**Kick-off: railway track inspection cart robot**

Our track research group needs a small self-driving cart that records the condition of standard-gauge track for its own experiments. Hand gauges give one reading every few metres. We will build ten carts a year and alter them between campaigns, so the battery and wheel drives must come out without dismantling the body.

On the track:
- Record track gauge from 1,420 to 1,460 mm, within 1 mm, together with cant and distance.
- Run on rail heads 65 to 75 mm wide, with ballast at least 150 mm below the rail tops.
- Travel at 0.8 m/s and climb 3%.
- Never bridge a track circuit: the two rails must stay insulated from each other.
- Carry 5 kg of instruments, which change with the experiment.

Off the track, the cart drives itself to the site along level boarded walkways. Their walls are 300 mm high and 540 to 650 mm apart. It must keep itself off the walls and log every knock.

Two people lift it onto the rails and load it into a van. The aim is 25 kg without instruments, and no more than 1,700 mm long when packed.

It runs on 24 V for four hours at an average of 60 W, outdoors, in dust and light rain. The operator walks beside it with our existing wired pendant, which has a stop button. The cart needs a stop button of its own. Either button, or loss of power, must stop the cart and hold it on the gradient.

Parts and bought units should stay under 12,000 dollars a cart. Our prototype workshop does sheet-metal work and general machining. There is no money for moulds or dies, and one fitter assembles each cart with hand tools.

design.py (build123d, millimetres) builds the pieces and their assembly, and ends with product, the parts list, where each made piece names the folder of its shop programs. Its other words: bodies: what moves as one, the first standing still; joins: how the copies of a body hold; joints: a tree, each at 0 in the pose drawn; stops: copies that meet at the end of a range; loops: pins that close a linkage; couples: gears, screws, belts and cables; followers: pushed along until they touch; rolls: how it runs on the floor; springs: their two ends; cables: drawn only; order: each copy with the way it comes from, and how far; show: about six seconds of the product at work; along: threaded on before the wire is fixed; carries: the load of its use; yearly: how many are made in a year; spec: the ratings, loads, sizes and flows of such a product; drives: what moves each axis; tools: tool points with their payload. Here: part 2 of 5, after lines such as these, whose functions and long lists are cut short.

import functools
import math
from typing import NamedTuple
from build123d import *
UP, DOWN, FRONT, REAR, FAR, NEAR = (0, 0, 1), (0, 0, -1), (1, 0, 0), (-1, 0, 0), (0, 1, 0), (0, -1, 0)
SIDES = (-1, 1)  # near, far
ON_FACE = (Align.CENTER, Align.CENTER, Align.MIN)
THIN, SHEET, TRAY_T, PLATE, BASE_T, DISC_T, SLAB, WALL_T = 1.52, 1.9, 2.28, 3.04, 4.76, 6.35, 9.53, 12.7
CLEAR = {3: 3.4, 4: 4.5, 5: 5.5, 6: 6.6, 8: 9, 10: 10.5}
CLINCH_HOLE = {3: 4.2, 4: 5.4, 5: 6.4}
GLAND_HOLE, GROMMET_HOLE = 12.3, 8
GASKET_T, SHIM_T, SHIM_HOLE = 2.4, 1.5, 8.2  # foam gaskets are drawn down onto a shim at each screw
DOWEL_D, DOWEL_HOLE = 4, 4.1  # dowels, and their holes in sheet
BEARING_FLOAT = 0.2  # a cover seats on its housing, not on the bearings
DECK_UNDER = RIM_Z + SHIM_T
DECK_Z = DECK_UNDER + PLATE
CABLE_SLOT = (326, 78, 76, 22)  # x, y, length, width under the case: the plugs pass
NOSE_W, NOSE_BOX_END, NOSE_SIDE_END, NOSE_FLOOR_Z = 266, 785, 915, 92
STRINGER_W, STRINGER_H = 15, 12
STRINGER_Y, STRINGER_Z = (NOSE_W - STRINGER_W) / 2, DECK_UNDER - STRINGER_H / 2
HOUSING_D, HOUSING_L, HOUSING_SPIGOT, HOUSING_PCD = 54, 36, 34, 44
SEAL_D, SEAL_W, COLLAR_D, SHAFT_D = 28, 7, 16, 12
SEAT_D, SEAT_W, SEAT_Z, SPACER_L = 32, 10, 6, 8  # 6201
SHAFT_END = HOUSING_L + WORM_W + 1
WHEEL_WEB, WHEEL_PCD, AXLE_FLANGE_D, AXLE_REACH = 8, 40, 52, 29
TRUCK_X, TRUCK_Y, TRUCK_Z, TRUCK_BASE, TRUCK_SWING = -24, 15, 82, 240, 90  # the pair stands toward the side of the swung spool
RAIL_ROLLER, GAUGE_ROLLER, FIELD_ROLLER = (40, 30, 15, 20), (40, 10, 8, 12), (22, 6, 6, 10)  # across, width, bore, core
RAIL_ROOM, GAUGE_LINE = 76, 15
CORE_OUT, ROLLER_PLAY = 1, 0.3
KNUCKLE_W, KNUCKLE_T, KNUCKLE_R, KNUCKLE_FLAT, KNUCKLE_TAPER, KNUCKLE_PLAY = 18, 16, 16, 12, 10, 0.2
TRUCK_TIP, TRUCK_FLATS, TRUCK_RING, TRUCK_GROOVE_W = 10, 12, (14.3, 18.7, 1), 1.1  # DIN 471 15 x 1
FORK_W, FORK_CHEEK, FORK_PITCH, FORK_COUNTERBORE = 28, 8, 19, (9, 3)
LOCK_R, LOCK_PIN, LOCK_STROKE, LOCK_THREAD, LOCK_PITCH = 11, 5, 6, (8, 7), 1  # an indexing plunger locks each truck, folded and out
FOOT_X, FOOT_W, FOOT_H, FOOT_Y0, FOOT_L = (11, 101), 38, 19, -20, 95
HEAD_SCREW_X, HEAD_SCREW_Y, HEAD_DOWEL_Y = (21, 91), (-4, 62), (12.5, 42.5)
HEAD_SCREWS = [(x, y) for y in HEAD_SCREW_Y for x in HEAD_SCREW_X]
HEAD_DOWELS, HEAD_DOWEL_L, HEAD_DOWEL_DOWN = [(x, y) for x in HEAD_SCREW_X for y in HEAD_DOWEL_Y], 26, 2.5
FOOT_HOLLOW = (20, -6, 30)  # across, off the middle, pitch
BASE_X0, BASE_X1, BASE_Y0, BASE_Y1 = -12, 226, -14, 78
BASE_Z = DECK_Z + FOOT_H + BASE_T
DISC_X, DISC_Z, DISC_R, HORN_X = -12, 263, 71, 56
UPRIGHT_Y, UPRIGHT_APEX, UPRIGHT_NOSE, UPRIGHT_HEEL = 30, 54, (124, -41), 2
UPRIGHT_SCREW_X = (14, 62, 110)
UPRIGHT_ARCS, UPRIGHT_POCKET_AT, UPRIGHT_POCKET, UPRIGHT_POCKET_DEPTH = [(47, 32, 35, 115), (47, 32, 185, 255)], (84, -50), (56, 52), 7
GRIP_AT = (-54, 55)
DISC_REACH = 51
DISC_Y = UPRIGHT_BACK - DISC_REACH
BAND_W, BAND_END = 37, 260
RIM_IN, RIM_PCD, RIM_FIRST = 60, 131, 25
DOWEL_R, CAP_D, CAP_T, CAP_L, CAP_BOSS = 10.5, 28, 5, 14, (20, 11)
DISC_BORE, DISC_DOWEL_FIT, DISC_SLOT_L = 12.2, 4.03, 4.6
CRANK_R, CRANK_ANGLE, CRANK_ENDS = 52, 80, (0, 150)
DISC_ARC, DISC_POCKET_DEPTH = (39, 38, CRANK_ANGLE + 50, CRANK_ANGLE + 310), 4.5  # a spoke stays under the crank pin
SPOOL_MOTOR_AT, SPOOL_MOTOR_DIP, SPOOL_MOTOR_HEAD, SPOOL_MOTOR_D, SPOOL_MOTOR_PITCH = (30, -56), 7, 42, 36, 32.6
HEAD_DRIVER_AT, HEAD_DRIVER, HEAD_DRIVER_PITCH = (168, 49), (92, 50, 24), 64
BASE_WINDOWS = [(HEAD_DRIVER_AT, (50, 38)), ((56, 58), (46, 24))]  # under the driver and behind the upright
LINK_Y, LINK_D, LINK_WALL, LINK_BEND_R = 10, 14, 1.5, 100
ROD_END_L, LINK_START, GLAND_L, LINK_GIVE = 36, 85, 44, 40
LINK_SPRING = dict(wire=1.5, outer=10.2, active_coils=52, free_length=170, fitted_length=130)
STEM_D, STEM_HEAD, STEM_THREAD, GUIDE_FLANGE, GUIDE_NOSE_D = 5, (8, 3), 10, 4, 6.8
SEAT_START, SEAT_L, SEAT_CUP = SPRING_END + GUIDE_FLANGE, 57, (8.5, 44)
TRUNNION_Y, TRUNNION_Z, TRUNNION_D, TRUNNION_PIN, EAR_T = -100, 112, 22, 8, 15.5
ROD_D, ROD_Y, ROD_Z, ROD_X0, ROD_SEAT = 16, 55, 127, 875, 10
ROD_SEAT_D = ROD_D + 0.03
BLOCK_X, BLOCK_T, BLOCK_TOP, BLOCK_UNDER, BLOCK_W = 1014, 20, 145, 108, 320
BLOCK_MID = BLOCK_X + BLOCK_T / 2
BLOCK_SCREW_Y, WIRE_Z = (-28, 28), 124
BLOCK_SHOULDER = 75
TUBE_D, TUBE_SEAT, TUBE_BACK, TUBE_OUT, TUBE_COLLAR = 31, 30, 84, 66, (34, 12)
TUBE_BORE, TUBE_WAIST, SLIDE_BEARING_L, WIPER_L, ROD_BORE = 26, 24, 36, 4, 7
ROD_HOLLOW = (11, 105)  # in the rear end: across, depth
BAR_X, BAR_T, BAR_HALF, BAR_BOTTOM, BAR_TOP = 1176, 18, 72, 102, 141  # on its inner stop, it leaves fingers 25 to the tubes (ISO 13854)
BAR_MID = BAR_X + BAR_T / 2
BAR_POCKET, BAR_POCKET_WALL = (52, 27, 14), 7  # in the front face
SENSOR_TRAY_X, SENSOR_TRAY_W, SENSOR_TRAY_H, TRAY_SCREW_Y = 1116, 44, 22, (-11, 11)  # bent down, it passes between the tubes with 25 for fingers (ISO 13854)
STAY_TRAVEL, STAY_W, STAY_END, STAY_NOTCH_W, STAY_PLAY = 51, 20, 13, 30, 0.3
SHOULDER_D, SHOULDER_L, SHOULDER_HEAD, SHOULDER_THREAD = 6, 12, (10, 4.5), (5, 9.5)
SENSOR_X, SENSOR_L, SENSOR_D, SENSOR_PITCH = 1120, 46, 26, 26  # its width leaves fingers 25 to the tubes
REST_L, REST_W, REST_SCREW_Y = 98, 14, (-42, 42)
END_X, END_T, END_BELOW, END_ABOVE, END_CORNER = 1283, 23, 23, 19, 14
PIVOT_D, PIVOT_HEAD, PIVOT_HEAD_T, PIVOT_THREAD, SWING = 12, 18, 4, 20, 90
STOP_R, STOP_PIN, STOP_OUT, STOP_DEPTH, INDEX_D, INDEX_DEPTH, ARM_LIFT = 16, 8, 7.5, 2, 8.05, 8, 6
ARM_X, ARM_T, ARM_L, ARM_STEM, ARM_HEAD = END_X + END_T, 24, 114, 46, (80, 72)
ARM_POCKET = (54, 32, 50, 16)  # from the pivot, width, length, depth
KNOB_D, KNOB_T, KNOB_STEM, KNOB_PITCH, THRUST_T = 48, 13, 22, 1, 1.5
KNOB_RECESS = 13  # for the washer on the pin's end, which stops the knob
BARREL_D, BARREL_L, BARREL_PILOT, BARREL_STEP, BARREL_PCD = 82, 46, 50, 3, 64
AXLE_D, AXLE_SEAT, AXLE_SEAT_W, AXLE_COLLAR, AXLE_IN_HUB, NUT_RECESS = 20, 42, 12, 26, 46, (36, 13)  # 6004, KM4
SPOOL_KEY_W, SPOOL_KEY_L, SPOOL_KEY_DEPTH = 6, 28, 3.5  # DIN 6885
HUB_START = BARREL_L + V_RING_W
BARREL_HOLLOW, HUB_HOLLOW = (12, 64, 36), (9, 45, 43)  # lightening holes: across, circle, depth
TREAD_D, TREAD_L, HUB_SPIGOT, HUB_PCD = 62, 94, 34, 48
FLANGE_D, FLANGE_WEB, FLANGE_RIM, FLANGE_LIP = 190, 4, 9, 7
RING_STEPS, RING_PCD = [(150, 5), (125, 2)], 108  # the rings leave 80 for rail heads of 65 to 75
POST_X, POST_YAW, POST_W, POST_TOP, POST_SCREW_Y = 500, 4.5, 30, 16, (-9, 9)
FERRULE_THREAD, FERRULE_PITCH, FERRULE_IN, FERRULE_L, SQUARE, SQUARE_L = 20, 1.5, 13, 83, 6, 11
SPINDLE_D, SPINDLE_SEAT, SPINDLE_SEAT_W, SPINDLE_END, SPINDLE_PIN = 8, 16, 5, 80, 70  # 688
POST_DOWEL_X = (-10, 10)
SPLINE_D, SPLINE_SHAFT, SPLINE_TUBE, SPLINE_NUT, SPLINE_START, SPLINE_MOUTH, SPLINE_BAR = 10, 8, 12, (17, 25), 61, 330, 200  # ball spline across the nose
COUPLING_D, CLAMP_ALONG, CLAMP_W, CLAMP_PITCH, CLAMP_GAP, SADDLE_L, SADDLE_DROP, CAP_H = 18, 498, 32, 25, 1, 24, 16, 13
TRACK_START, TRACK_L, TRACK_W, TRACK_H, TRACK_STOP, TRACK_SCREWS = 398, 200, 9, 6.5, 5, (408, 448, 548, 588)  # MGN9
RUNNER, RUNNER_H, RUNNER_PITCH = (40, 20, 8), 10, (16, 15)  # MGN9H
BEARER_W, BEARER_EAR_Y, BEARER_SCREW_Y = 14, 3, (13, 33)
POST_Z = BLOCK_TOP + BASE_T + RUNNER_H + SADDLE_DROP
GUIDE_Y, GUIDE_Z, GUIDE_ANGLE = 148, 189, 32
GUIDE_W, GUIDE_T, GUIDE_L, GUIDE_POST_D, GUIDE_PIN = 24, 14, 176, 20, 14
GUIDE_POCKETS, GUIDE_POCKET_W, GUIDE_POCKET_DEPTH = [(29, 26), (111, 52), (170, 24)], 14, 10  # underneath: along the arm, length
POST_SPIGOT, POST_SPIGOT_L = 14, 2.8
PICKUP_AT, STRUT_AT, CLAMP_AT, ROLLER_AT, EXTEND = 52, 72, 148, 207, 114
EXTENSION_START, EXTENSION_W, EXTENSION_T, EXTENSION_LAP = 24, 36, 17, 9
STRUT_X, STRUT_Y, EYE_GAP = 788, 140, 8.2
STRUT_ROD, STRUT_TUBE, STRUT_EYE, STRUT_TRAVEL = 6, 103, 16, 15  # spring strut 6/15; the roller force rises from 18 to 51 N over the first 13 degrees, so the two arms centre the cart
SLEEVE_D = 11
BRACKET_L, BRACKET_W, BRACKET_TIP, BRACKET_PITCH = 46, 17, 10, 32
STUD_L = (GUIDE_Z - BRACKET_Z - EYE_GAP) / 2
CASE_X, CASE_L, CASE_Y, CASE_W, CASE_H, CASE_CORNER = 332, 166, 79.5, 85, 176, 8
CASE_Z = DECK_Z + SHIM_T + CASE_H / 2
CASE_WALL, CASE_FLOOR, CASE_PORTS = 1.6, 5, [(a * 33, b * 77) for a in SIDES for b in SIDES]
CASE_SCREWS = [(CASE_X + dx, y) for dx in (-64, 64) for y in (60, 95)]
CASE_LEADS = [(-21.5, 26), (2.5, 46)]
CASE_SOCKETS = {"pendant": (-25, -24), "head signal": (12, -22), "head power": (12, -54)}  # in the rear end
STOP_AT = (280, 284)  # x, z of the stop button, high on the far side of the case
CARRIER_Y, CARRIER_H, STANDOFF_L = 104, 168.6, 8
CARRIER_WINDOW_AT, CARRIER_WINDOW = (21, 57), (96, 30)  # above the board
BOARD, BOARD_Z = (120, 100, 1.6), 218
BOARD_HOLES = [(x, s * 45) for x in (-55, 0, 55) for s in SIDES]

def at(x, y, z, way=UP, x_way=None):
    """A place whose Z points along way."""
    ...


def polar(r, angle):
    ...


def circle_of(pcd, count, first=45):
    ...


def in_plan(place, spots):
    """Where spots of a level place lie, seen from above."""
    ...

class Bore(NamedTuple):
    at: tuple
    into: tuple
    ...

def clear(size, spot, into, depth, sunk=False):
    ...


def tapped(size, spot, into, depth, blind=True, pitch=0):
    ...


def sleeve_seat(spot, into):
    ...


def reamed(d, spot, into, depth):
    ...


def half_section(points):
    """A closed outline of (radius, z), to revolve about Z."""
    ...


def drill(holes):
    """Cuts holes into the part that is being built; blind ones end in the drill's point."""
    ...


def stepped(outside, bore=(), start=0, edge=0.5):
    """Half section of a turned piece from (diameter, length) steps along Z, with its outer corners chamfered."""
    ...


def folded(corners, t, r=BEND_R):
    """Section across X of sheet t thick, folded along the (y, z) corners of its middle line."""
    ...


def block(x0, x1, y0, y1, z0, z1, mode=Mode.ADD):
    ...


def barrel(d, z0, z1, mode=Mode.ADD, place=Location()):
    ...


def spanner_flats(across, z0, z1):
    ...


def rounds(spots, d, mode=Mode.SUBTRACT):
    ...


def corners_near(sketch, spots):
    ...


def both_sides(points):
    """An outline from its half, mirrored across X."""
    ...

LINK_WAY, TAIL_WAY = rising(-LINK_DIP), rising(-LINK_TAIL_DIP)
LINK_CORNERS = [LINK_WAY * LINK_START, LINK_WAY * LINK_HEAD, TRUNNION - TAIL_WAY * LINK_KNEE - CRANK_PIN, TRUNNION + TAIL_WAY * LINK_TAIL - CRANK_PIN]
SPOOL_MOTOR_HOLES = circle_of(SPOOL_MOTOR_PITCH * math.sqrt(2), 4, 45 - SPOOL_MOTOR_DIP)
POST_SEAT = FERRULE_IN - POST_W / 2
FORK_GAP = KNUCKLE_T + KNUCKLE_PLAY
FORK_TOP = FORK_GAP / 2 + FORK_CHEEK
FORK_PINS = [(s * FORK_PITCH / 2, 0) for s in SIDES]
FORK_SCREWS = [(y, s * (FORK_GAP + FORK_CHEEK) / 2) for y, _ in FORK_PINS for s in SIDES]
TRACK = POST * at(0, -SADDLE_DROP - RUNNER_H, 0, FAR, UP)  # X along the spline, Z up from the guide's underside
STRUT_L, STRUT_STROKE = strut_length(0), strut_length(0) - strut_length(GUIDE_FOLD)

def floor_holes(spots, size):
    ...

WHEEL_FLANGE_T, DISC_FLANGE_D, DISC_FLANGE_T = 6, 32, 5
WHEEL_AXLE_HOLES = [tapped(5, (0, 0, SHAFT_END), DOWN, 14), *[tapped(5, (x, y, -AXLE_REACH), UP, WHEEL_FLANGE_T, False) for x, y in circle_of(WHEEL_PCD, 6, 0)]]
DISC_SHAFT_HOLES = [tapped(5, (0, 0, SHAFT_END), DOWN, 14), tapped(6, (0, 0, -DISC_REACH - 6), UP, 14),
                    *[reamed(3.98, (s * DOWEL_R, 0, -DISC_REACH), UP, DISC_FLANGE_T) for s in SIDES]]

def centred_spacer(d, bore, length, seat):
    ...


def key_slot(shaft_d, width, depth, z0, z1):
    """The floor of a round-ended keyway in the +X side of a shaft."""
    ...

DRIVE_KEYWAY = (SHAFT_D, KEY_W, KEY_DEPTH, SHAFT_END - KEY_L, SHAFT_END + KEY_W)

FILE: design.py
def drive_shaft(flange_d, flange_t, out, holes):
    """Pilot, flange, seal collar, two bearing seats, and the keyed end in the worm wheel."""
    seats = 2 * SEAT_W + SPACER_L
    with BuildPart() as shaft:
        revolve(stepped([(SHAFT_D - 0.03, 6), (flange_d, flange_t), (COLLAR_D, out - flange_t + SEAT_Z), (SHAFT_D + 0.01, seats),
                         (SHAFT_D - 0.02, SHAFT_END - SEAT_Z - seats)], start=-out - 6), Axis.Z)
        extrude(key_slot(*DRIVE_KEYWAY), SHAFT_D, mode=Mode.SUBTRACT)
        drill(holes)
    return shaft.part


def make_wheel_axle():
    return drive_shaft(AXLE_FLANGE_D, WHEEL_FLANGE_T, AXLE_REACH, WHEEL_AXLE_HOLES)


def make_disc_shaft():
    return drive_shaft(DISC_FLANGE_D, DISC_FLANGE_T, DISC_REACH, DISC_SHAFT_HOLES)


# ---------------------------------------------------------------- rail trucks

GAUGE_DROP = RAIL_ROLLER[0] / 2 + GAUGE_LINE
RAIL_ROLLER_AT, FIELD_ROLLER_AT = (GAUGE_ROLLER[0] + RAIL_ROOM) / 2, (GAUGE_ROLLER[0] + FIELD_ROLLER[0]) / 2 + RAIL_ROOM
RAIL_CORE_L, GAUGE_CORE_L, FIELD_CORE_L = [size[1] + 2 * CORE_OUT for size in (RAIL_ROLLER, GAUGE_ROLLER, FIELD_ROLLER)]
KNUCKLE_END, TRUCK_AXLE_END = RAIL_ROLLER_AT - RAIL_CORE_L / 2, FIELD_ROLLER_AT + TRUCK_TIP
TRUCK_GROOVE = KNUCKLE_END + RAIL_CORE_L + ROLLER_PLAY
FIELD_SPACER_L = GAUGE_DROP - (TRUCK_FLATS + FIELD_CORE_L) / 2
KINGPIN_D, KINGPIN_SHOULDER = GAUGE_ROLLER[2], GAUGE_CORE_L / 2 - GAUGE_DROP
KINGPIN_GROOVE = KINGPIN_SHOULDER - GAUGE_CORE_L - ROLLER_PLAY
FORK_HOLES = [reamed(KINGPIN_D, (0, 0, FORK_TOP), DOWN, 2 * FORK_TOP), tapped(LOCK_THREAD[0], (-LOCK_R, 0, FORK_TOP), DOWN, FORK_CHEEK, False, LOCK_PITCH),
              *[tapped(4, (TRUCK_X, y, z), FRONT, 12) for y, z in FORK_SCREWS], *[Bore((TRUCK_X, y, z), FRONT, DOWEL_D, 5, blind=True) for y, z in FORK_PINS]]
TRUCK_AXLE_HOLES = [reamed(KINGPIN_D, (0, KNUCKLE_T / 2, 0), NEAR, KNUCKLE_T), *[reamed(LOCK_PIN + 0.1, (x, KNUCKLE_T / 2, z), NEAR, KNUCKLE_T) for x, z in ((LOCK_R, 0), (0, -LOCK_R))],
                    tapped(FIELD_ROLLER[2], (0, TRUCK_FLATS / 2, FIELD_ROLLER_AT), NEAR, TRUCK_FLATS, False)]


def make_truck_fork():
    with BuildPart() as fork:
        with BuildSketch():
            Rectangle(-TRUCK_X, FORK_W, align=(Align.MAX, Align.CENTER))
            Circle(FORK_W / 2)
        extrude(amount=FORK_TOP, both=True)
        block(-KNUCKLE_R - KNUCKLE_PLAY, FORK_W, -FORK_W, FORK_W, -FORK_GAP / 2, FORK_GAP / 2, Mode.SUBTRACT)
        drill(FORK_HOLES)
    return fork.part


def knuckle_outline(end):
    """Its side meets the fork's back when the truck is folded, and its square heel when it is out."""
    half, r = KNUCKLE_W / 2, KNUCKLE_R
    taper = [(r, KNUCKLE_FLAT), (half, KNUCKLE_FLAT + KNUCKLE_TAPER)]
    with BuildSketch(Plane.XZ) as plan:
        with BuildLine():
            CenterArc((0, 0), r, -90, 90)
            Polyline((r, 0), *taper, (half, end), (-half, end), (-half, -r), (0, -r))
        make_face()
        fillet(corners_near(plan, taper), 8)
    return plan.sketch


def make_truck_axle():
    """The same piece serves both sides, turned over."""
    with BuildPart() as axle:
        extrude(knuckle_outline(KNUCKLE_END), KNUCKLE_T / 2, both=True)
        barrel(RAIL_ROLLER[2] - 0.03, KNUCKLE_END, TRUCK_AXLE_END)
        chamfer(axle.edges().group_by(Axis.Z)[-1], 0.8)
        revolve(stepped([(KNUCKLE_W, TRUCK_GROOVE_W)], [(TRUCK_RING[0], TRUCK_GROOVE_W)], TRUCK_GROOVE, 0), Axis.Z, mode=Mode.SUBTRACT)
        for s in SIDES:  # seats for the field roller's spacer
            block(-KNUCKLE_W, KNUCKLE_W, *sorted((s * TRUCK_FLATS / 2, s * KNUCKLE_T)), FIELD_ROLLER_AT - TRUCK_TIP, TRUCK_AXLE_END, Mode.SUBTRACT)
        drill(TRUCK_AXLE_HOLES)
    return axle.part


def make_kingpin():
    """Pressed into the fork's lower cheek up to its collar: the greased axle swings above it, and the gauge roller runs below."""
    end = KINGPIN_GROOVE - 3.5
    with BuildPart() as pin:
        revolve(stepped([(KINGPIN_D - 0.03, KINGPIN_SHOULDER - end), (GAUGE_ROLLER[3], -FORK_TOP - KINGPIN_SHOULDER), (KINGPIN_D + 0.04, FORK_CHEEK - 0.5),
                         (KINGPIN_D - 0.05, FORK_GAP + FORK_CHEEK)], start=end), Axis.Z)
        revolve(stepped([(GAUGE_ROLLER[3], 0.75)], [(6, 0.75)], KINGPIN_GROOVE - 0.75, 0), Axis.Z, mode=Mode.SUBTRACT)  # DIN 6799 groove
    return pin.part


# ---------------------------------------------------------------- head

UPRIGHT_FOOT = BASE_Z - DISC_Z
FOOT_MID, FOOT_OFF = FOOT_Y0 + FOOT_L / 2, HEAD_SCREW_X[0] - FOOT_X[0]
FOOT_HOLES = [*[clear(5, (FOOT_OFF, y - FOOT_MID, FOOT_H), DOWN, FOOT_H) for y in HEAD_SCREW_Y], *[reamed(DOWEL_D - 0.02, (FOOT_OFF, y - FOOT_MID, FOOT_H), DOWN, FOOT_H) for y in HEAD_DOWEL_Y],
              *[Bore((FOOT_HOLLOW[1], k * FOOT_HOLLOW[2], FOOT_H), DOWN, FOOT_HOLLOW[0], FOOT_H) for k in (-1, 0, 1)]]
UPRIGHT_SCREWS = [(DISC_X + x, UPRIGHT_Y + SLAB / 2) for x in UPRIGHT_SCREW_X]
HEAD_DRIVER_SCREWS = [(HEAD_DRIVER_AT[0] + s * HEAD_DRIVER_PITCH / 2, HEAD_DRIVER_AT[1]) for s in SIDES]
HEAD_BASE_HOLES = [*[clear(5, (x, y, 0), UP, BASE_T, True) for x, y in UPRIGHT_SCREWS], *[tapped(4, (x, y, BASE_T), DOWN, BASE_T, False) for x, y in HEAD_DRIVER_SCREWS],
                   *[Bore((x, y, BASE_T), DOWN, DOWEL_HOLE, BASE_T) for x, y in HEAD_DOWELS]]
UPRIGHT_HOLES = [*[clear(4, (x, y, SLAB), DOWN, SLAB) for x, y in circle_of(HOUSING_PCD, 4)],
                 *[clear(4, (SPOOL_MOTOR_AT[0] + x, SPOOL_MOTOR_AT[1] + y, SLAB), DOWN, SLAB) for x, y in SPOOL_MOTOR_HOLES],
                 *[tapped(8, (*polar(CRANK_R, a), SLAB), DOWN, SLAB, False, 1) for a in CRANK_ENDS],
                 *[tapped(5, (x, UPRIGHT_FOOT, SLAB / 2), FAR, 13) for x in UPRIGHT_SCREW_X], tapped(6, (*GRIP_AT, SLAB / 2), FRONT, 14)]
RIM_SCREWS = circle_of(RIM_PCD, 6, RIM_FIRST)
DISC_HOLES = [Bore((0, 0, DISC_T), DOWN, DISC_BORE, DISC_T), Bore((*polar(CRANK_R, CRANK_ANGLE), DISC_T), DOWN, 6.2, DISC_T),
              reamed(DISC_DOWEL_FIT, (-DOWEL_R, 0, DISC_T), DOWN, DISC_T), *[clear(3, (x, y, DISC_T), DOWN, DISC_T) for x, y in RIM_SCREWS]]
DISC_RIM_HOLES = [tapped(3, (x, y, PLATE), DOWN, PLATE, False) for x, y in RIM_SCREWS]
BALL_W = 12
CRANK_BODY = LINK_Y - BALL_W / 2 - DISC_Y
CRANK_FLATS = (12, CRANK_BODY - 7, CRANK_BODY)  # across, from, to
CRANK_PIN_HOLES = [tapped(6, (0, 0, 0), UP, 11.5)]
CRANK_TIP = CRANK_BODY + BALL_W + 8.5
SWITCH_GAP = 1  # set by the sensor's thread


def make_head_foot():
    with BuildPart() as foot:
        Box(FOOT_W, FOOT_L, FOOT_H, align=ON_FACE)
        drill(FOOT_HOLES)
    return foot.part


def make_head_base():
    with BuildPart() as base:
        with BuildSketch():
            with Locations(((BASE_X0 + BASE_X1) / 2, (BASE_Y0 + BASE_Y1) / 2)):
                RectangleRounded(BASE_X1 - BASE_X0, BASE_Y1 - BASE_Y0, 3)
            rounds(HEAD_SCREWS, CLEAR[5])
            for middle, size in BASE_WINDOWS:
                with Locations(middle):
                    RectangleRounded(*size, 5, mode=Mode.SUBTRACT)
        extrude(amount=BASE_T)
        drill(HEAD_BASE_HOLES)
    return base.part


def curved_pocket(r, width, start, end):
    with BuildSketch() as pocket:
        SlotArc(Edge.make_circle(r, start_angle=start, end_angle=end), width)
    return pocket.sketch


def make_head_upright():
    with BuildPart() as upright:
        with BuildSketch() as side:
            Polygon((UPRIGHT_HEEL, UPRIGHT_FOOT), (UPRIGHT_NOSE[0], UPRIGHT_FOOT), UPRIGHT_NOSE, (UPRIGHT_APEX, DISC_R), (0, DISC_R), (0, 0), (UPRIGHT_HEEL, 0), align=None)
            fillet(corners_near(side, [UPRIGHT_NOSE, (UPRIGHT_APEX, DISC_R)]), 6)
            Circle(DISC_R)
            with Locations((GRIP_AT[0] / 2, GRIP_AT[1])):
                RectangleRounded(-GRIP_AT[0], 18, 2)
            Circle(HOUSING_SPIGOT / 2, mode=Mode.SUBTRACT)
            rounds([SPOOL_MOTOR_AT], SPOOL_MOTOR_D + 0.5)
        extrude(amount=SLAB)
        with BuildSketch():
            with Locations(UPRIGHT_POCKET_AT):
                RectangleRounded(*UPRIGHT_POCKET, 14)
        extrude(amount=UPRIGHT_POCKET_DEPTH, mode=Mode.SUBTRACT)
        for arc in UPRIGHT_ARCS:
            extrude(curved_pocket(*arc), UPRIGHT_POCKET_DEPTH, dir=UP, mode=Mode.SUBTRACT)
        drill(UPRIGHT_HOLES)
    return upright.part


BAND_STRAIGHT = UPRIGHT_APEX - 6


def make_head_band():
    r = DISC_R - PLATE / 2
    with BuildPart() as band:
        with BuildSketch():
            with BuildLine():
                Line((BAND_STRAIGHT, r), (0, r))
                CenterArc((0, 0), r, 90, BAND_END - 90)
            trace(line_width=PLATE)
        extrude(amount=BAND_W)
    return band.part


def make_crank_disc():
    notch = math.sqrt(DISC_R ** 2 - HORN_X ** 2)
    with BuildPart() as disc:
        with BuildSketch() as face:
            Circle(DISC_R)
            Rectangle(HORN_X, 2 * DISC_R, align=(Align.MIN, Align.CENTER))
            fillet(corners_near(face, both_sides([(HORN_X, notch)])), 25)
            fillet(corners_near(face, both_sides([(HORN_X, DISC_R)])), 5)
            with Locations((DOWEL_R, 0)):
                SlotOverall(DISC_SLOT_L, DISC_DOWEL_FIT, mode=Mode.SUBTRACT)
        extrude(amount=DISC_T)
        extrude(curved_pocket(*DISC_ARC), DISC_POCKET_DEPTH, dir=UP, mode=Mode.SUBTRACT)
        drill(DISC_HOLES)
    return disc.part


def make_disc_rim():
    """Narrows the gap to the band against grit"""
    with BuildPart() as rim:
        with BuildSketch():
            Circle(DISC_R)
            Circle(RIM_IN, mode=Mode.SUBTRACT)
        extrude(amount=PLATE)
        drill(DISC_RIM_HOLES)
    return rim.part


def make_disc_cap():
    with BuildPart() as cap:
        revolve(stepped([(CAP_D, CAP_L - CAP_BOSS[1]), CAP_BOSS], [(CLEAR[6], CAP_T), (COUNTERBORE[0], CAP_L - CAP_T)], edge=0.8), Axis.Z)
    return cap.part


def make_crank_pin():
    with BuildPart() as pin:
        revolve(stepped([(14, CRANK_BODY - 2), (10.5, 2), (8, CRANK_TIP - CRANK_BODY)]), Axis.Z)
        spanner_flats(*CRANK_FLATS)
        drill(CRANK_PIN_HOLES)
    return pin.part


# ---------------------------------------------------------------- link

LINK_BORE, PLUNGER_D, GLAND_THREAD, TIP_THREAD = LINK_D - 2 * LINK_WALL, 8, 13.5, 25.5

LINK_THREADS = [tapped(12, tuple(LINK_CORNERS[0]), tuple(LINK_WAY), GLAND_THREAD + 2.5, False, 1), tapped(12, tuple(LINK_CORNERS[-1]), tuple(-TAIL_WAY), TIP_THREAD + 2.5, False, 1)]
GLAND_FLATS = (12, -4, 0)
LINK_PIN_AT = SEAT_START + SEAT_L - 6
PLUNGER_END = LINK_START + GLAND_L
PLUNGER_HOLES = [tapped(STEM_D, (0, 0, PLUNGER_END), DOWN, STEM_THREAD + 2)]
STEM_START = PLUNGER_END - STEM_THREAD + 1
STEM_L = SEAT_START + STEM_HEAD[1] - STEM_START
GUIDE_NOSE_L, GUIDE_BORE = (LINK_SPRING["fitted_length"] - LINK_GIVE) / 2, STEM_D + 0.1
LINK_PIN_HOLE = Bore(tuple(LINK_WAY * LINK_PIN_AT + Vector(FAR) * LINK_D / 2), NEAR, 3, LINK_D)
SPRING_SEAT_HOLES = [Bore((0, 0, 0), UP, *SEAT_CUP, blind=True), Bore((LINK_BORE / 2, 0, LINK_PIN_AT - SEAT_START), REAR, 3, LINK_BORE)]
TRUNNION_SHOULDER, TRUNNION_FACE = 10, 15
TRUNNION_HOLES = [Bore((TRUNNION_D / 2, 0, 0), REAR, LINK_D + 0.1, TRUNNION_D, "ream"), tapped(6, (0, 0, TRUNNION_FACE), DOWN, TRUNNION_FACE - LINK_D / 2 + 1, False)]
EAR_Y = TRUNNION_Y + TRUNNION_SHOULDER + 0.3
CLIP_Z = -(EAR_Y + EAR_T + 0.2 - TRUNNION_Y)


def bends_through(corners, r):
    """For each corner of a bent line: where its arc starts, its middle, and where it ends."""
    arcs = []
    for before, p, after in zip(corners, corners[1:], corners[2:]):
        a, b = (before - p).normalized(), (after - p).normalized()
        half = math.radians(a.get_angle(b)) / 2
        arcs.append((p + a * (r / math.tan(half)), p + (a + b).normalized() * (r / math.sin(half) - r), p + b * (r / math.tan(half))))
    return arcs


def make_link_tube():
    with BuildPart() as tube:
        with BuildLine():
            last = LINK_CORNERS[0]
            for arc in bends_through(LINK_CORNERS, LINK_BEND_R):
                Line(last, arc[0])
                ThreePointArc(*arc)
                last = arc[2]
            Line(last, LINK_CORNERS[-1])
        with BuildSketch(Plane(LINK_CORNERS[0], z_dir=LINK_WAY)):
            Circle(LINK_D / 2)
            Circle(LINK_BORE / 2, mode=Mode.SUBTRACT)
        sweep()
        drill([*LINK_THREADS, LINK_PIN_HOLE])
    return tube.part


def make_link_plunger():
    with BuildPart() as plunger:
        revolve(stepped([(8, 20), (PLUNGER_D - 0.05, PLUNGER_END - ROD_END_L - 6)], start=ROD_END_L - 14), Axis.Z)
        drill(PLUNGER_HOLES)
    return plunger.part


def make_link_stem():
    with BuildPart() as stem:
        revolve(stepped([(STEM_D, STEM_L - STEM_HEAD[1]), STEM_HEAD], edge=0), Axis.Z)
    return stem.part


def make_spring_guide():
    """Two of them meet nose to nose at the end of the give."""
    with BuildPart() as guide:
        revolve(stepped([(LINK_BORE - 0.2, GUIDE_FLANGE), (GUIDE_NOSE_D, GUIDE_NOSE_L)], edge=0.3), Axis.Z)
        barrel(GUIDE_BORE, 0, GUIDE_FLANGE + GUIDE_NOSE_L, Mode.SUBTRACT)
    return guide.part


def make_link_gland():
    with BuildPart() as gland:
        revolve(stepped([(LINK_D, 4), (10.5, 1.5), (12, GLAND_THREAD - 1.5), (10.5, GLAND_L - GLAND_THREAD)], [(PLUNGER_D, GLAND_L + 4)], -4, 0.4), Axis.Z)
        spanner_flats(*GLAND_FLATS)
    return gland.part


def make_link_spring():
    with BuildPart() as spring:
        barrel(LINK_SPRING["outer"], 0, LINK_SPRING["fitted_length"])
        barrel(LINK_SPRING["outer"] - 2 * LINK_SPRING["wire"], 0, LINK_SPRING["fitted_length"], Mode.SUBTRACT)
    return spring.part


def make_spring_seat():
    with BuildPart() as seat:
        revolve(stepped([(LINK_BORE - 0.2, SEAT_L)]), Axis.Z)
        drill(SPRING_SEAT_HOLES)
    return seat.part


def make_link_tip():
    """A plug that shuts the tube and ends in a springy feeler."""
    plug = [(0, -TIP_THREAD), (5.4, -TIP_THREAD), (6, 0.6 - TIP_THREAD), (6, -1.5), (5.25, -1.5), (5.25, 0)]
    with BuildPart() as tip:
        revolve(half_section([*plug, (LINK_D / 2, 0), (LINK_D / 2, 2), (4, 14), (3, 67), (2, 68), (0, 68)]), Axis.Z)
    return tip.part


def make_trunnion():
    end = CLIP_Z - 3.5
    with BuildPart() as trunnion:
        revolve(stepped([(TRUNNION_PIN - 0.05, -end - TRUNNION_SHOULDER), (TRUNNION_D, TRUNNION_SHOULDER + TRUNNION_FACE)], start=end), Axis.Z)
        revolve(stepped([(TRUNNION_D, 0.75)], [(6, 0.75)], CLIP_Z - 0.75, 0), Axis.Z, mode=Mode.SUBTRACT)  # DIN 6799 groove
        drill(TRUNNION_HOLES)
    return trunnion.part


# ---------------------------------------------------------------- outrigger

BLOCK_FEET = [(y, NOSE_FLOOR_Z - ROD_Z, BLOCK_T / 2) for y in BLOCK_SCREW_Y]
BLOCK_LEDGES = [(s * STRINGER_Y, DECK_UNDER - STRINGER_H - ROD_Z, BLOCK_T / 2) for s in SIDES]
STAY_NOTCH_Z = NOSE_FLOOR_Z + SHOULDER_L
BLOCK_HOLES = [tapped(4, (0, WIRE_Z - ROD_Z, BLOCK_T), DOWN, 10), *[tapped(5, (y, BLOCK_TOP - ROD_Z, BLOCK_T / 2), NEAR, 13) for y in BEARER_SCREW_Y],
               tapped(SHOULDER_THREAD[0], (0, STAY_NOTCH_Z - ROD_Z, BLOCK_T / 2), FAR, SHOULDER_THREAD[1] + 2),
               *[sleeve_seat(p, FAR) for p in BLOCK_FEET], *[tapped(5, p, FAR, 18) for p in BLOCK_FEET],
               *[sleeve_seat(p, NEAR) for p in BLOCK_LEDGES], *[tapped(5, p, NEAR, DECK_UNDER - STRINGER_H - BLOCK_UNDER, False) for p in BLOCK_LEDGES],
               *[clear(8, (s * GUIDE_Y, DECK_UNDER - ROD_Z, BLOCK_T / 2), NEAR, DECK_UNDER - BLOCK_UNDER) for s in SIDES]]
ROD_L = END_X + ROD_SEAT - ROD_X0
ROD_HOLES = [tapped(8, (0, 0, ROD_L), DOWN, 20, False), Bore((0, 0, 0), UP, *ROD_HOLLOW, blind=True)]
CLIP_SLOT, CLIP_SLOT_L = 8, 20
BAR_HOLES = [*[reamed(ROD_SEAT_D, (s * ROD_Y, 0, BAR_T), DOWN, BAR_T) for s in SIDES],
             *[tapped(6, (s * ROD_Y, BAR_TOP - ROD_Z, BAR_T / 2), NEAR, BAR_TOP - ROD_Z - ROD_D / 2 + 1, False) for s in SIDES],
             reamed(TRUNNION_PIN, (EAR_Y, TRUNNION_Z - ROD_Z, BAR_T / 2), FRONT, EAR_T),
             *[tapped(4, (y, BAR_BOTTOM - ROD_Z, BAR_T / 2), FAR, BAR_POCKET_WALL, False) for y in TRAY_SCREW_Y],
             *[tapped(4, (y, BAR_TOP - ROD_Z, BAR_T / 2), NEAR, 10) for y in REST_SCREW_Y]]
SENSOR_FOLD = [(y, z) for z, y in both_sides([(SHEET - SENSOR_TRAY_H, (SHEET - SENSOR_TRAY_W) / 2), (SHEET / 2, (SHEET - SENSOR_TRAY_W) / 2)])]
SENSOR_SCREW_X = [SENSOR_X + SENSOR_L / 2 + s * SENSOR_PITCH / 2 for s in SIDES]
END_HOLES = [reamed(PIVOT_D, (0, 0, END_T), DOWN, END_T), *[clear(8, (s * ROD_Y, 0, END_T), DOWN, END_T, s > 0) for s in SIDES]]
STOP_ANGLES = (SWING / 2, SWING / 2 + 180)
STOP_SPOTS = [polar(STOP_R, a) for a in STOP_ANGLES]
INDEX_SPOTS = [polar(STOP_R, a - turn) for a in STOP_ANGLES for turn in (0, SWING)]
ARM_HOLES = [reamed(16, (0, 0, ARM_T), DOWN, ARM_T), *[reamed(STOP_PIN - 0.03, (x, y, ARM_T), DOWN, ARM_T) for x, y in STOP_SPOTS],
             tapped(FERRULE_THREAD, (0, ARM_L, ARM_T - NUT_RECESS[1]), DOWN, ARM_T - NUT_RECESS[1], False, FERRULE_PITCH),
             *[clear(6, (x, ARM_L + y, ARM_T), DOWN, ARM_T) for x, y in circle_of(BARREL_PCD, 4)]]
COUNTERBORE = (11, 6.5)
PIVOT_L = END_T + ARM_T + 1 + PIVOT_THREAD
KNOB_THREAD = PIVOT_L - ARM_LIFT - END_T - ARM_T - THRUST_T
KNOB_HOLES = [tapped(10, (0, 0, 0), UP, KNOB_THREAD, False, KNOB_PITCH)]
PIVOT_HOLES = [tapped(4, (0, 0, PIVOT_L), DOWN, 11)]


def make_cross_block():
    """Carries the guide tubes, ties the rails together, and props the guide arms' posts."""
    notch = DECK_UNDER - STRINGER_H
    half = [(STAY_NOTCH_Z, STAY_NOTCH_W / 2), (NOSE_FLOOR_Z, STAY_NOTCH_W / 2), (NOSE_FLOOR_Z, 80), (BLOCK_UNDER, 112), (BLOCK_UNDER, BLOCK_W / 2), (DECK_UNDER, BLOCK_W / 2),
            (DECK_UNDER, GUIDE_Y - 10), (notch, GUIDE_Y - 10), (notch, BLOCK_SHOULDER), (BLOCK_TOP, BLOCK_SHOULDER)]
    outline = [(y, z - ROD_Z) for z, y in both_sides(half)]
    with BuildPart() as cross:
        with BuildSketch() as face:
            Polygon(*outline, align=None)
            fillet(corners_near(face, [side[k] for side in (outline, outline[::-1]) for k in (0, 3, 4, 7, 8, 9)]), 4.5)
            rounds([(s * ROD_Y, 0) for s in SIDES], TUBE_SEAT)
        extrude(amount=BLOCK_T)
        drill(BLOCK_HOLES)
    return cross.part


def make_guide_tube():
    seat = (TUBE_BORE, SLIDE_BEARING_L + WIPER_L)
    with BuildPart() as tube:
        revolve(stepped([(TUBE_SEAT - 0.06, TUBE_BACK), (TUBE_D, TUBE_OUT - TUBE_COLLAR[1]), TUBE_COLLAR], [seat, (TUBE_WAIST, TUBE_BACK + TUBE_OUT - 2 * seat[1]), seat], -TUBE_BACK, 0.3), Axis.Z)
    return tube.part


def make_guide_rod():
    with BuildPart() as rod:
        revolve(stepped([(ROD_D, ROD_L)], edge=1), Axis.Z)
        barrel(ROD_BORE, 0, ROD_L, Mode.SUBTRACT)
        drill(ROD_HOLES)
    return rod.part


def make_carriage_bar():
    low, top = BAR_BOTTOM - ROD_Z, BAR_TOP - ROD_Z
    with BuildPart() as bar:
        with BuildSketch() as face:
            Polygon((EAR_Y, low), (BAR_HALF, low), (BAR_HALF, top), (-BAR_HALF, top), (EAR_Y, 0), align=None)
            fillet(corners_near(face, [(BAR_HALF, low), (BAR_HALF, top), (-BAR_HALF, top), (EAR_Y, 0)]), 5)
            with Locations((EAR_Y + EAR_T + CLIP_SLOT / 2, low)):
                SlotOverall(2 * CLIP_SLOT_L, CLIP_SLOT, rotation=90, mode=Mode.SUBTRACT)  # room for the trunnion's clip
        extrude(amount=BAR_T)
        with BuildSketch(Plane.XY.offset(BAR_T)):
            with Locations((0, low + BAR_POCKET_WALL + BAR_POCKET[1] / 2)):
                RectangleRounded(*BAR_POCKET[:2], 6)
        extrude(amount=-BAR_POCKET[2], mode=Mode.SUBTRACT)
        drill(BAR_HOLES)
    return bar.part


def make_sensor_tray():
    pin = BLOCK_MID - SENSOR_TRAY_X
    tip, root = (pin - STAY_TRAVEL - STAY_END, -STAY_W / 2), (0, -STAY_W / 2)
    with BuildPart() as tray:
        extrude(folded(SENSOR_FOLD, SHEET), BAR_X + BAR_T - SENSOR_TRAY_X, dir=FRONT)
        with BuildSketch() as stay:
            Polygon(*both_sides([tip, root, (0, -STAY_W / 2 - 6), (6, -STAY_W / 2 - 6)]), align=None)
            fillet(corners_near(stay, both_sides([tip, root])), 5)
            with Locations((pin, 0)):
                SlotOverall(2 * STAY_TRAVEL + SHOULDER_D, SHOULDER_D + STAY_PLAY, mode=Mode.SUBTRACT)
        extrude(amount=SHEET)
        drill(floor_holes([(BAR_MID - SENSOR_TRAY_X, y) for y in TRAY_SCREW_Y] + [(x - SENSOR_TRAY_X, 0) for x in SENSOR_SCREW_X], 4))
    return tray.part


def make_casing_rest():
    """A wear strip that keeps the flexible shaft off the carriage bar."""
    with BuildPart() as rest:
        with BuildSketch():
            RectangleRounded(REST_W, REST_L, 3)
            rounds([(0, y) for y in REST_SCREW_Y], CLEAR[4])
        extrude(amount=BASE_T)
    return rest.part


def index_slot(angle):
    """It leads a dowel of the drawn arm from one index hole to the other."""
    with BuildSketch(Plane.XY.offset(END_T)) as slot:
        SlotArc(Edge.make_circle(STOP_R, start_angle=angle - SWING, end_angle=angle), STOP_PIN + 0.3)
    return slot.sketch


def make_end_bar():
    with BuildPart() as bar:
        with BuildSketch():
            with Locations((0, (END_ABOVE - END_BELOW) / 2)):
                RectangleRounded(2 * BAR_HALF, END_ABOVE + END_BELOW, END_CORNER)
        extrude(amount=END_T)
        for s in SIDES:
            barrel(ROD_SEAT_D, 0, ROD_SEAT, Mode.SUBTRACT, Pos(s * ROD_Y, 0, 0))
        barrel(PIVOT_HEAD + 0.5, 0, PIVOT_HEAD_T, Mode.SUBTRACT)
        for angle in STOP_ANGLES:
            extrude(index_slot(angle), -STOP_DEPTH, mode=Mode.SUBTRACT)
        for x, y in INDEX_SPOTS:
            barrel(INDEX_D, END_T - INDEX_DEPTH, END_T, Mode.SUBTRACT, Pos(x, y, 0))
        drill(END_HOLES)
    return bar.part


def make_pivot_pin():
    with BuildPart() as pin:
        revolve(stepped([(PIVOT_HEAD, PIVOT_HEAD_T), (PIVOT_D + 0.04, END_T - PIVOT_HEAD_T), (PIVOT_D - 0.05, ARM_T - 1), (8.5, 2), (10, PIVOT_THREAD)]), Axis.Z)
        drill(PIVOT_HOLES)
    return pin.part


def make_clamp_knob():
    with BuildPart() as knob:
        revolve(stepped([(20, KNOB_STEM), (KNOB_D, KNOB_T)], edge=1), Axis.Z)
        barrel(KNOB_RECESS, KNOB_THREAD, KNOB_STEM + KNOB_T, Mode.SUBTRACT)
        drill(KNOB_HOLES)
    return knob.part


def make_end_arm():
    shoulder = ARM_L + 2 - ARM_HEAD[1] / 2
    with BuildPart() as arm:
        with BuildSketch() as face:
            with Locations((0, ARM_L + 2)):
                RectangleRounded(*ARM_HEAD, 9)
            with Locations((0, ARM_L / 2)):
                SlotCenterToCenter(ARM_L, ARM_STEM, rotation=90)
            fillet(corners_near(face, [(s * ARM_STEM / 2, shoulder) for s in SIDES]), 7.5)
        extrude(amount=ARM_T)
        barrel(BARREL_PILOT, ARM_T - BARREL_STEP, ARM_T, Mode.SUBTRACT, Pos(0, ARM_L, 0))
        barrel(NUT_RECESS[0], ARM_T - NUT_RECESS[1], ARM_T, Mode.SUBTRACT, Pos(0, ARM_L, 0))
        with BuildSketch(Plane.XY.offset(ARM_T)):
            with Locations((0, ARM_POCKET[0])):
                RectangleRounded(*ARM_POCKET[1:3], 8)
        extrude(amount=-ARM_POCKET[3], mode=Mode.SUBTRACT)
        for x, y in circle_of(BARREL_PCD, 4):
            barrel(COUNTERBORE[0], 0, COUNTERBORE[1], Mode.SUBTRACT, Pos(x, ARM_L + y, 0))
        drill(ARM_HOLES)
    return arm.part


# ---------------------------------------------------------------- spool

SEAT_END = BARREL_L - 3
AXLE_SPACER_L = SEAT_END + BARREL_STEP - 2 * AXLE_SEAT_W
AXLE_BACK, AXLE_FRONT = FERRULE_IN - ARM_T + 1, HUB_START + AXLE_IN_HUB
SPOOL_KEY_AT = HUB_START + 6
SPOOL_KEYWAY = (AXLE_D, SPOOL_KEY_W, SPOOL_KEY_DEPTH, SPOOL_KEY_AT, SPOOL_KEY_AT + SPOOL_KEY_L)
BETWEEN_SCREWS = [a + side for a in range(0, 360, 90) for side in (-15, 15)]
BARREL_HOLES = [*[tapped(6, (x, y, 0), UP, 14.5) for x, y in circle_of(BARREL_PCD, 4)],
                *[Bore((*polar(BARREL_HOLLOW[1] / 2, a), 0), UP, BARREL_HOLLOW[0], BARREL_HOLLOW[2], blind=True) for a in BETWEEN_SCREWS]]
AXLE_HOLES = [tapped(8, (0, 0, AXLE_FRONT), DOWN, 18)]
HUB_FACES = ((FLANGE_WEB, UP), (FLANGE_WEB + TREAD_L, DOWN))
HUB_HOLES = [*[tapped(5, (x, y, z), way, 10) for z, way in HUB_FACES for x, y in circle_of(HUB_PCD, 4)],
             *[Bore((*polar(HUB_HOLLOW[1] / 2, a), z), way, HUB_HOLLOW[0], HUB_HOLLOW[2], blind=True) for z, way in HUB_FACES for a in BETWEEN_SCREWS]]
FLANGE_HOLES = [*[clear(5, (x, y, 0), UP, FLANGE_WEB, True) for x, y in circle_of(HUB_PCD, 4)], *[clear(3, (x, y, 0), UP, FLANGE_WEB) for x, y in circle_of(RING_PCD, 4)]]
RING_T = sum(t for _, t in RING_STEPS)
RING_HOLES = [tapped(3, (x, y, 0), UP, RING_T, False) for x, y in circle_of(RING_PCD, 4)]


def squared(z0, z1):
    """Cuts the four flats that a flexible shaft's core takes."""
    with BuildSketch(Plane.XY.offset(z0)) as scrap:
        Circle(SQUARE)
        Rectangle(SQUARE, SQUARE, mode=Mode.SUBTRACT)
    extrude(scrap.sketch, z1 - z0, mode=Mode.SUBTRACT)


def make_spool_housing():
    with BuildPart() as housing:
        # The spigot ends short of the arm's recess, so that only the face round it seats
        revolve(stepped([(BARREL_PILOT - 0.05, BARREL_STEP - BEARING_FLOAT), (BARREL_D, BARREL_L)],
                        [(AXLE_SEAT, BARREL_STEP + SEAT_END), (NUT_RECESS[0], 1), (AXLE_COLLAR + 1.5, 2 - BEARING_FLOAT)], BEARING_FLOAT - BARREL_STEP), Axis.Z)
        drill(BARREL_HOLES)
    return housing.part


def make_spool_axle():
    with BuildPart() as axle:
        revolve(stepped([(SPINDLE_D, SQUARE_L), (AXLE_D, -AXLE_BACK - BARREL_STEP), (AXLE_D + 0.01, BARREL_STEP + SEAT_END), (AXLE_COLLAR, HUB_START - SEAT_END),
                         (AXLE_D - 0.02, AXLE_IN_HUB)], start=AXLE_BACK - SQUARE_L), Axis.Z)
        squared(AXLE_BACK - SQUARE_L, AXLE_BACK)
        extrude(key_slot(*SPOOL_KEYWAY), AXLE_D, mode=Mode.SUBTRACT)
        drill(AXLE_HOLES)
    return axle.part


def make_axle_spacer():
    return centred_spacer(25, AXLE_D + 0.5, AXLE_SPACER_L, AXLE_SEAT)


HUB_SEAT, HUB_KEYWAY = AXLE_IN_HUB + 1, AXLE_D / 2 + 2.8


def make_spool_hub():
    with BuildPart() as hub:
        revolve(stepped([(HUB_SPIGOT - 0.05, FLANGE_WEB), (TREAD_D, TREAD_L), (HUB_SPIGOT - 0.05, FLANGE_WEB)],
                        [(AXLE_D, HUB_SEAT), (29, TREAD_L + 2 * FLANGE_WEB - HUB_SEAT)]), Axis.Z)
        block(0, HUB_KEYWAY, -SPOOL_KEY_W / 2, SPOOL_KEY_W / 2, 0, HUB_SEAT, Mode.SUBTRACT)
        drill(HUB_HOLES)
    return hub.part


def make_spool_flange():
    with BuildPart() as flange:
        revolve(stepped([(FLANGE_D, FLANGE_RIM)], [(HUB_SPIGOT, FLANGE_WEB), (FLANGE_D - 2 * FLANGE_LIP, FLANGE_RIM - FLANGE_WEB)], edge=0.8), Axis.Z)
        drill(FLANGE_HOLES)
    return flange.part


def make_wear_ring():
    with BuildPart() as ring:
        revolve(stepped(RING_STEPS, [(TREAD_D + 0.5, RING_T)], edge=1), Axis.Z)
        drill(RING_HOLES)
    return ring.part


# ---------------------------------------------------------------- shaft post

POST_BORE_END, POST_CHAMFER, POST_BOTTOM = POST_W / 2 - 2, 4, DECK_Z - POST_Z
POST_HOLES = [*[tapped(5, (y, POST_BOTTOM, 0), FAR, 9) for y in POST_SCREW_Y], *[Bore((0, POST_BOTTOM, x), FAR, DOWEL_D, 7, blind=True) for x in POST_DOWEL_X]]
POST_THREAD = tapped(FERRULE_THREAD, (0, 0, -POST_W / 2), UP, 10.3, False, FERRULE_PITCH)
POST_PASSAGE = Bore((0, 0, -POST_W / 2), UP, 12, POST_W)
POST_CORE_DEPTH = FERRULE_IN - 0.2
SPINDLE_HEAD, CIRCLIP_Z = 32, POST_SEAT - 1.05
SPINDLE_HOLES = [Bore((0, 0, SPINDLE_END), DOWN, SPLINE_D, SPINDLE_END - SPLINE_START + 1, "ream", blind=True), Bore((10, 0, SPINDLE_PIN), REAR, 3, 20)]
SPINDLE_SPACER_L = POST_BORE_END - POST_SEAT - 2 * SPINDLE_SEAT_W


def make_shaft_post():
    with BuildPart() as post:
        block(-POST_W / 2, POST_W / 2, POST_BOTTOM, POST_TOP, -POST_W / 2, POST_W / 2)
        chamfer(post.edges().group_by(Axis.Y)[-1], POST_CHAMFER)
        barrel(SPINDLE_SEAT, -POST_W / 2, POST_BORE_END, Mode.SUBTRACT)
        barrel(POST_THREAD.core, -POST_W / 2, POST_CORE_DEPTH - POST_W / 2, Mode.SUBTRACT)
        barrel(FERRULE_THREAD, -POST_W / 2, POST_THREAD.depth - POST_W / 2, Mode.SUBTRACT)
        drill([POST_PASSAGE, *POST_HOLES])
    return post.part


def make_spindle():
    tip = POST_SEAT - SQUARE_L
    with BuildPart() as spindle:
        revolve(stepped([(SPINDLE_D + 0.006, POST_BORE_END - tip), (10.4, 3), (14, SPINDLE_HEAD - POST_BORE_END - 3), (20, SPINDLE_END - SPINDLE_HEAD)], start=tip), Axis.Z)
        revolve(stepped([(10, 0.9)], [(7.6, 0.9)], CIRCLIP_Z, 0), Axis.Z, mode=Mode.SUBTRACT)  # groove for the snap ring
        squared(tip, POST_SEAT - 2)
        drill(SPINDLE_HOLES)
    return spindle.part


def make_spindle_spacer():
    with BuildPart() as spacer:
        revolve(stepped([(SPINDLE_SEAT - 0.1, SPINDLE_SPACER_L)], [(13, SPINDLE_SPACER_L)], edge=0.3), Axis.Z)
    return spacer.part


# ---------------------------------------------------------------- guide of the coupling

BEARER_SCREWS = [(BLOCK_MID, y) for y in BEARER_SCREW_Y]
BEARER_HOLES = [*[tapped(3, (x, y, BASE_T), DOWN, BASE_T, False) for x, y in in_plan(TRACK, [(s, 0) for s in TRACK_SCREWS])],
                *[clear(5, (x, y, BASE_T), DOWN, BASE_T, True) for x, y in BEARER_SCREWS]]
RUNNER_SCREWS = [(a * RUNNER_PITCH[0] / 2, b * RUNNER_PITCH[1] / 2) for a in SIDES for b in SIDES]
CLAMP_SCREWS = [(0, s * CLAMP_PITCH / 2) for s in SIDES]
SADDLE_H, SADDLE_FLOOR, SADDLE_COUNTERBORE = SADDLE_DROP - CLAMP_GAP / 2, 3.5, 6
SADDLE_HOLES = [*[clear(3, (x, y, SADDLE_H), DOWN, SADDLE_H) for x, y in RUNNER_SCREWS], *[tapped(3, (x, y, SADDLE_H), DOWN, 9) for x, y in CLAMP_SCREWS]]
CAP_HOLES = [clear(3, (y, CAP_H, SLAB / 2), NEAR, CAP_H - CLAMP_GAP / 2) for _, y in CLAMP_SCREWS]


def make_guide_bearer():
    """Lies on the cross block, and carries the ball guide in line with the spline."""
    middle, = in_plan(TRACK, [(TRACK_START + TRACK_L / 2, 0)])
    crossing = (BLOCK_MID - POST_X) * math.tan(math.radians(POST_YAW))
    with BuildPart() as bearer:
        with BuildSketch() as plan:
            with Locations(middle):
                RectangleRounded(TRACK_L, BEARER_W, 3, rotation=POST_YAW)
            with Locations((BLOCK_MID, (BEARER_EAR_Y + crossing) / 2)):
                Rectangle(BLOCK_T, crossing - BEARER_EAR_Y)
            fillet(corners_near(plan, [(x, y) for x in (BLOCK_X, BLOCK_X + BLOCK_T) for y in (BEARER_EAR_Y, crossing - BEARER_W / 2)]), 6)
        extrude(amount=BASE_T)
        drill(BEARER_HOLES)
    return bearer.part


def make_coupling_saddle():
    with BuildPart() as saddle:
        Box(SADDLE_L, CLAMP_W, SADDLE_H, align=ON_FACE)
        for x, y in RUNNER_SCREWS:
            barrel(SADDLE_COUNTERBORE, SADDLE_FLOOR, SADDLE_H, Mode.SUBTRACT, Pos(x, y, 0))
        drill(SADDLE_HOLES)
        barrel(COUPLING_D, -SADDLE_L, SADDLE_L, Mode.SUBTRACT, at(0, 0, SADDLE_DROP, FRONT))
    return saddle.part


def make_coupling_cap():
    with BuildPart() as cap:
        with BuildSketch() as face:
            with Locations((0, (CAP_H + CLAMP_GAP / 2) / 2)):
                Rectangle(CLAMP_W + 2, CAP_H - CLAMP_GAP / 2)
            fillet(face.vertices().group_by(Axis.Y)[-1], 1.5)
            Circle(COUPLING_D / 2, mode=Mode.SUBTRACT)
        extrude(amount=SLAB)
        drill(CAP_HOLES)
    return cap.part


# ---------------------------------------------------------------- guide arms

POST_L = GUIDE_Z - 1 - DECK_Z
JOURNAL_L = GUIDE_T + 1.3
ARM_POST_HOLES = [tapped(8, (0, 0, -POST_SPIGOT_L), UP, 17), tapped(6, (0, 0, POST_L + JOURNAL_L), DOWN, 13)]
GUIDE_HOLES = [reamed(GUIDE_PIN + 2, (0, 0, GUIDE_T), DOWN, GUIDE_T), tapped(8, (STRUT_AT, 0, GUIDE_T), DOWN, GUIDE_T, False, 1),
               *[tapped(d, (x, 0, GUIDE_T), DOWN, GUIDE_T, False) for d, x in ((5, PICKUP_AT), (6, CLAMP_AT))]]
EXTENSION_HOLES = [tapped(8, (ROLLER_AT, 0, EXTENSION_T), DOWN, EXTENSION_T, False)]
GUIDE_EDGE, EXTENSION_EDGE, STUD_FOOT, STUD_TOP = 1, 2, 9.5, 10
STUD_FLATS = (12, STUD_L - 7, STUD_L)
BRACKET_OUT = STRUT_Y - STRINGER_Y
BRACKET_HOLES = [tapped(8, (BRACKET_OUT, 0, SLAB), DOWN, SLAB, False, 1), *[clear(5, (0, s * BRACKET_PITCH / 2, SLAB), DOWN, SLAB) for s in SIDES]]
ROD_TIP = STRUT_L - STRUT_EYE
SLEEVE_L = round(ROD_TIP - STRUT_TUBE - STRUT_STROKE - 0.05, 1)
SLEEVE_BORE = STRUT_ROD + 0.1


def make_arm_post():
    with BuildPart() as post:
        revolve(stepped([(POST_SPIGOT, POST_SPIGOT_L), (GUIDE_POST_D, POST_L), (GUIDE_PIN - 0.05, JOURNAL_L)], start=-POST_SPIGOT_L), Axis.Z)
        drill(ARM_POST_HOLES)
    return post.part


def make_guide_arm():
    with BuildPart() as arm:
        with BuildSketch():
            with Locations((GUIDE_L / 2, 0)):
                SlotCenterToCenter(GUIDE_L, GUIDE_W)
        extrude(amount=GUIDE_T)
        chamfer(arm.edges().group_by(Axis.Z)[-1], GUIDE_EDGE)
        with BuildSketch():
            for x, length in GUIDE_POCKETS:
                with Locations((x, 0)):
                    SlotOverall(length, GUIDE_POCKET_W)
        extrude(amount=GUIDE_POCKET_DEPTH, mode=Mode.SUBTRACT)
        drill(GUIDE_HOLES)
    return arm.part


def arm_channel():
    """The channel that rides on the guide arm."""
    with BuildSketch() as channel:
        with Locations((GUIDE_L / 2 + 1, 0)):
            SlotCenterToCenter(GUIDE_L, GUIDE_W + 0.2)
    return channel.sketch


def make_arm_extension():
    with BuildPart() as extension:
        with BuildSketch():
            with Locations(((EXTENSION_START + ROLLER_AT) / 2, 0)):
                Rectangle(ROLLER_AT - EXTENSION_START, EXTENSION_W)
            rounds([(ROLLER_AT, 0)], EXTENSION_W, Mode.ADD)
        extrude(amount=EXTENSION_T)
        chamfer(extension.edges().group_by(Axis.Z)[-1], EXTENSION_EDGE)
        extrude(arm_channel(), EXTENSION_LAP, mode=Mode.SUBTRACT)
        with BuildSketch():
            with Locations((CLAMP_AT - EXTEND / 2, 0)):
                SlotOverall(EXTEND + 6.1, CLEAR[6])
        extrude(amount=EXTENSION_T, mode=Mode.SUBTRACT)
        drill(EXTENSION_HOLES)
    return extension.part


def make_strut_stud():
    with BuildPart() as stud:
        revolve(stepped([(8, STUD_FOOT - 1.5), (6.6, 1.5), (14, STUD_L), (7.95, EYE_GAP), (4.6, 1.5), (6, STUD_TOP - 1.5)], start=-STUD_FOOT), Axis.Z)
        spanner_flats(*STUD_FLATS)
    return stud.part


def make_strut_bracket():
    with BuildPart() as bracket:
        with BuildSketch() as plan:
            Polygon(*both_sides([(-BRACKET_W / 2, -BRACKET_L / 2), (BRACKET_W / 2, -BRACKET_L / 2), (BRACKET_OUT + BRACKET_TIP, 2 - BRACKET_TIP)]), align=None)
            fillet(plan.vertices(), 5)
        extrude(amount=SLAB)
        drill(BRACKET_HOLES)
    return bracket.part


def make_strut_sleeve():
    """On the strut's rod: it meets the tube when the arm is folded."""
    with BuildPart() as sleeve:
        revolve(stepped([(SLEEVE_D, SLEEVE_L)]), Axis.Z)
        barrel(SLEEVE_BORE, 0, SLEEVE_L, Mode.SUBTRACT)
    return sleeve.part

# ---------------------------------------------------------------- equipment case

def case_outline(inset=0):
    with BuildSketch() as outline:
        Rectangle(CASE_W - 2 * inset, CASE_H - 2 * inset)
        chamfer(outline.vertices(), CASE_CORNER - 0.6 * inset)
        fillet(outline.vertices(), 4)
    return outline.sketch


def case_plate(holes, d):
    with BuildPart() as plate:
        with BuildSketch():
            add(case_outline())
            rounds(CASE_PORTS, CLEAR[4])
            rounds(holes, d)
        extrude(amount=PLATE)
    return plate.part


def make_case_end():
    return case_plate(CASE_LEADS, GROMMET_HOLE)


def make_case_back():
    return case_plate([(x, -y) for x, y in CASE_SOCKETS.values()], GLAND_HOLE)


def make_end_gasket():
    with BuildPart() as gasket:
        with BuildSketch():
            add(case_outline())
            RectangleRounded(CASE_W - 12, CASE_H - 40, 6, mode=Mode.SUBTRACT)
            rounds(CASE_PORTS, SHIM_HOLE)
        extrude(amount=GASKET_T)
    return gasket.part


def make_case_gasket():
    with BuildPart() as gasket:
        with BuildSketch():
            with Locations((CASE_X, CASE_Y)):
                RectangleRounded(CASE_L - 1, CASE_W - 2 * CASE_CORNER - 4, 3)
            rounds(CASE_SCREWS, SHIM_HOLE)
            with Locations(CABLE_SLOT[:2]):
                SlotOverall(CABLE_SLOT[2] + 20, CABLE_SLOT[3] + 20, mode=Mode.SUBTRACT)
        extrude(amount=GASKET_T)
    return gasket.part


def make_board_carrier():
    with BuildPart() as carrier:
        with BuildSketch():
            RectangleRounded(CASE_L - 0.4, CARRIER_H, 2)
            with Locations((0, BOARD_Z - CASE_Z)):
                RectangleRounded(BOARD[0] - 24, BOARD[1] - 26, 6, mode=Mode.SUBTRACT)
            with Locations(CARRIER_WINDOW_AT):
                RectangleRounded(*CARRIER_WINDOW, 6, mode=Mode.SUBTRACT)
            with Locations((-CASE_L / 2, STOP_AT[1] - CASE_Z)):  # slides past the stop button
                SlotCenterToCenter(2 * (STOP_AT[0] - CASE_X) + CASE_L, 28, mode=Mode.SUBTRACT)
            rounds([(x, y + BOARD_Z - CASE_Z) for x, y in BOARD_HOLES], CLINCH_HOLE[3])
        extrude(amount=SHEET)
    return carrier.part


def make_control_board():
    with BuildPart() as board:
        with BuildSketch():
            Rectangle(*BOARD[:2])
            rounds(BOARD_HOLES, 3.2)
        extrude(amount=BOARD[2])
    return board.part
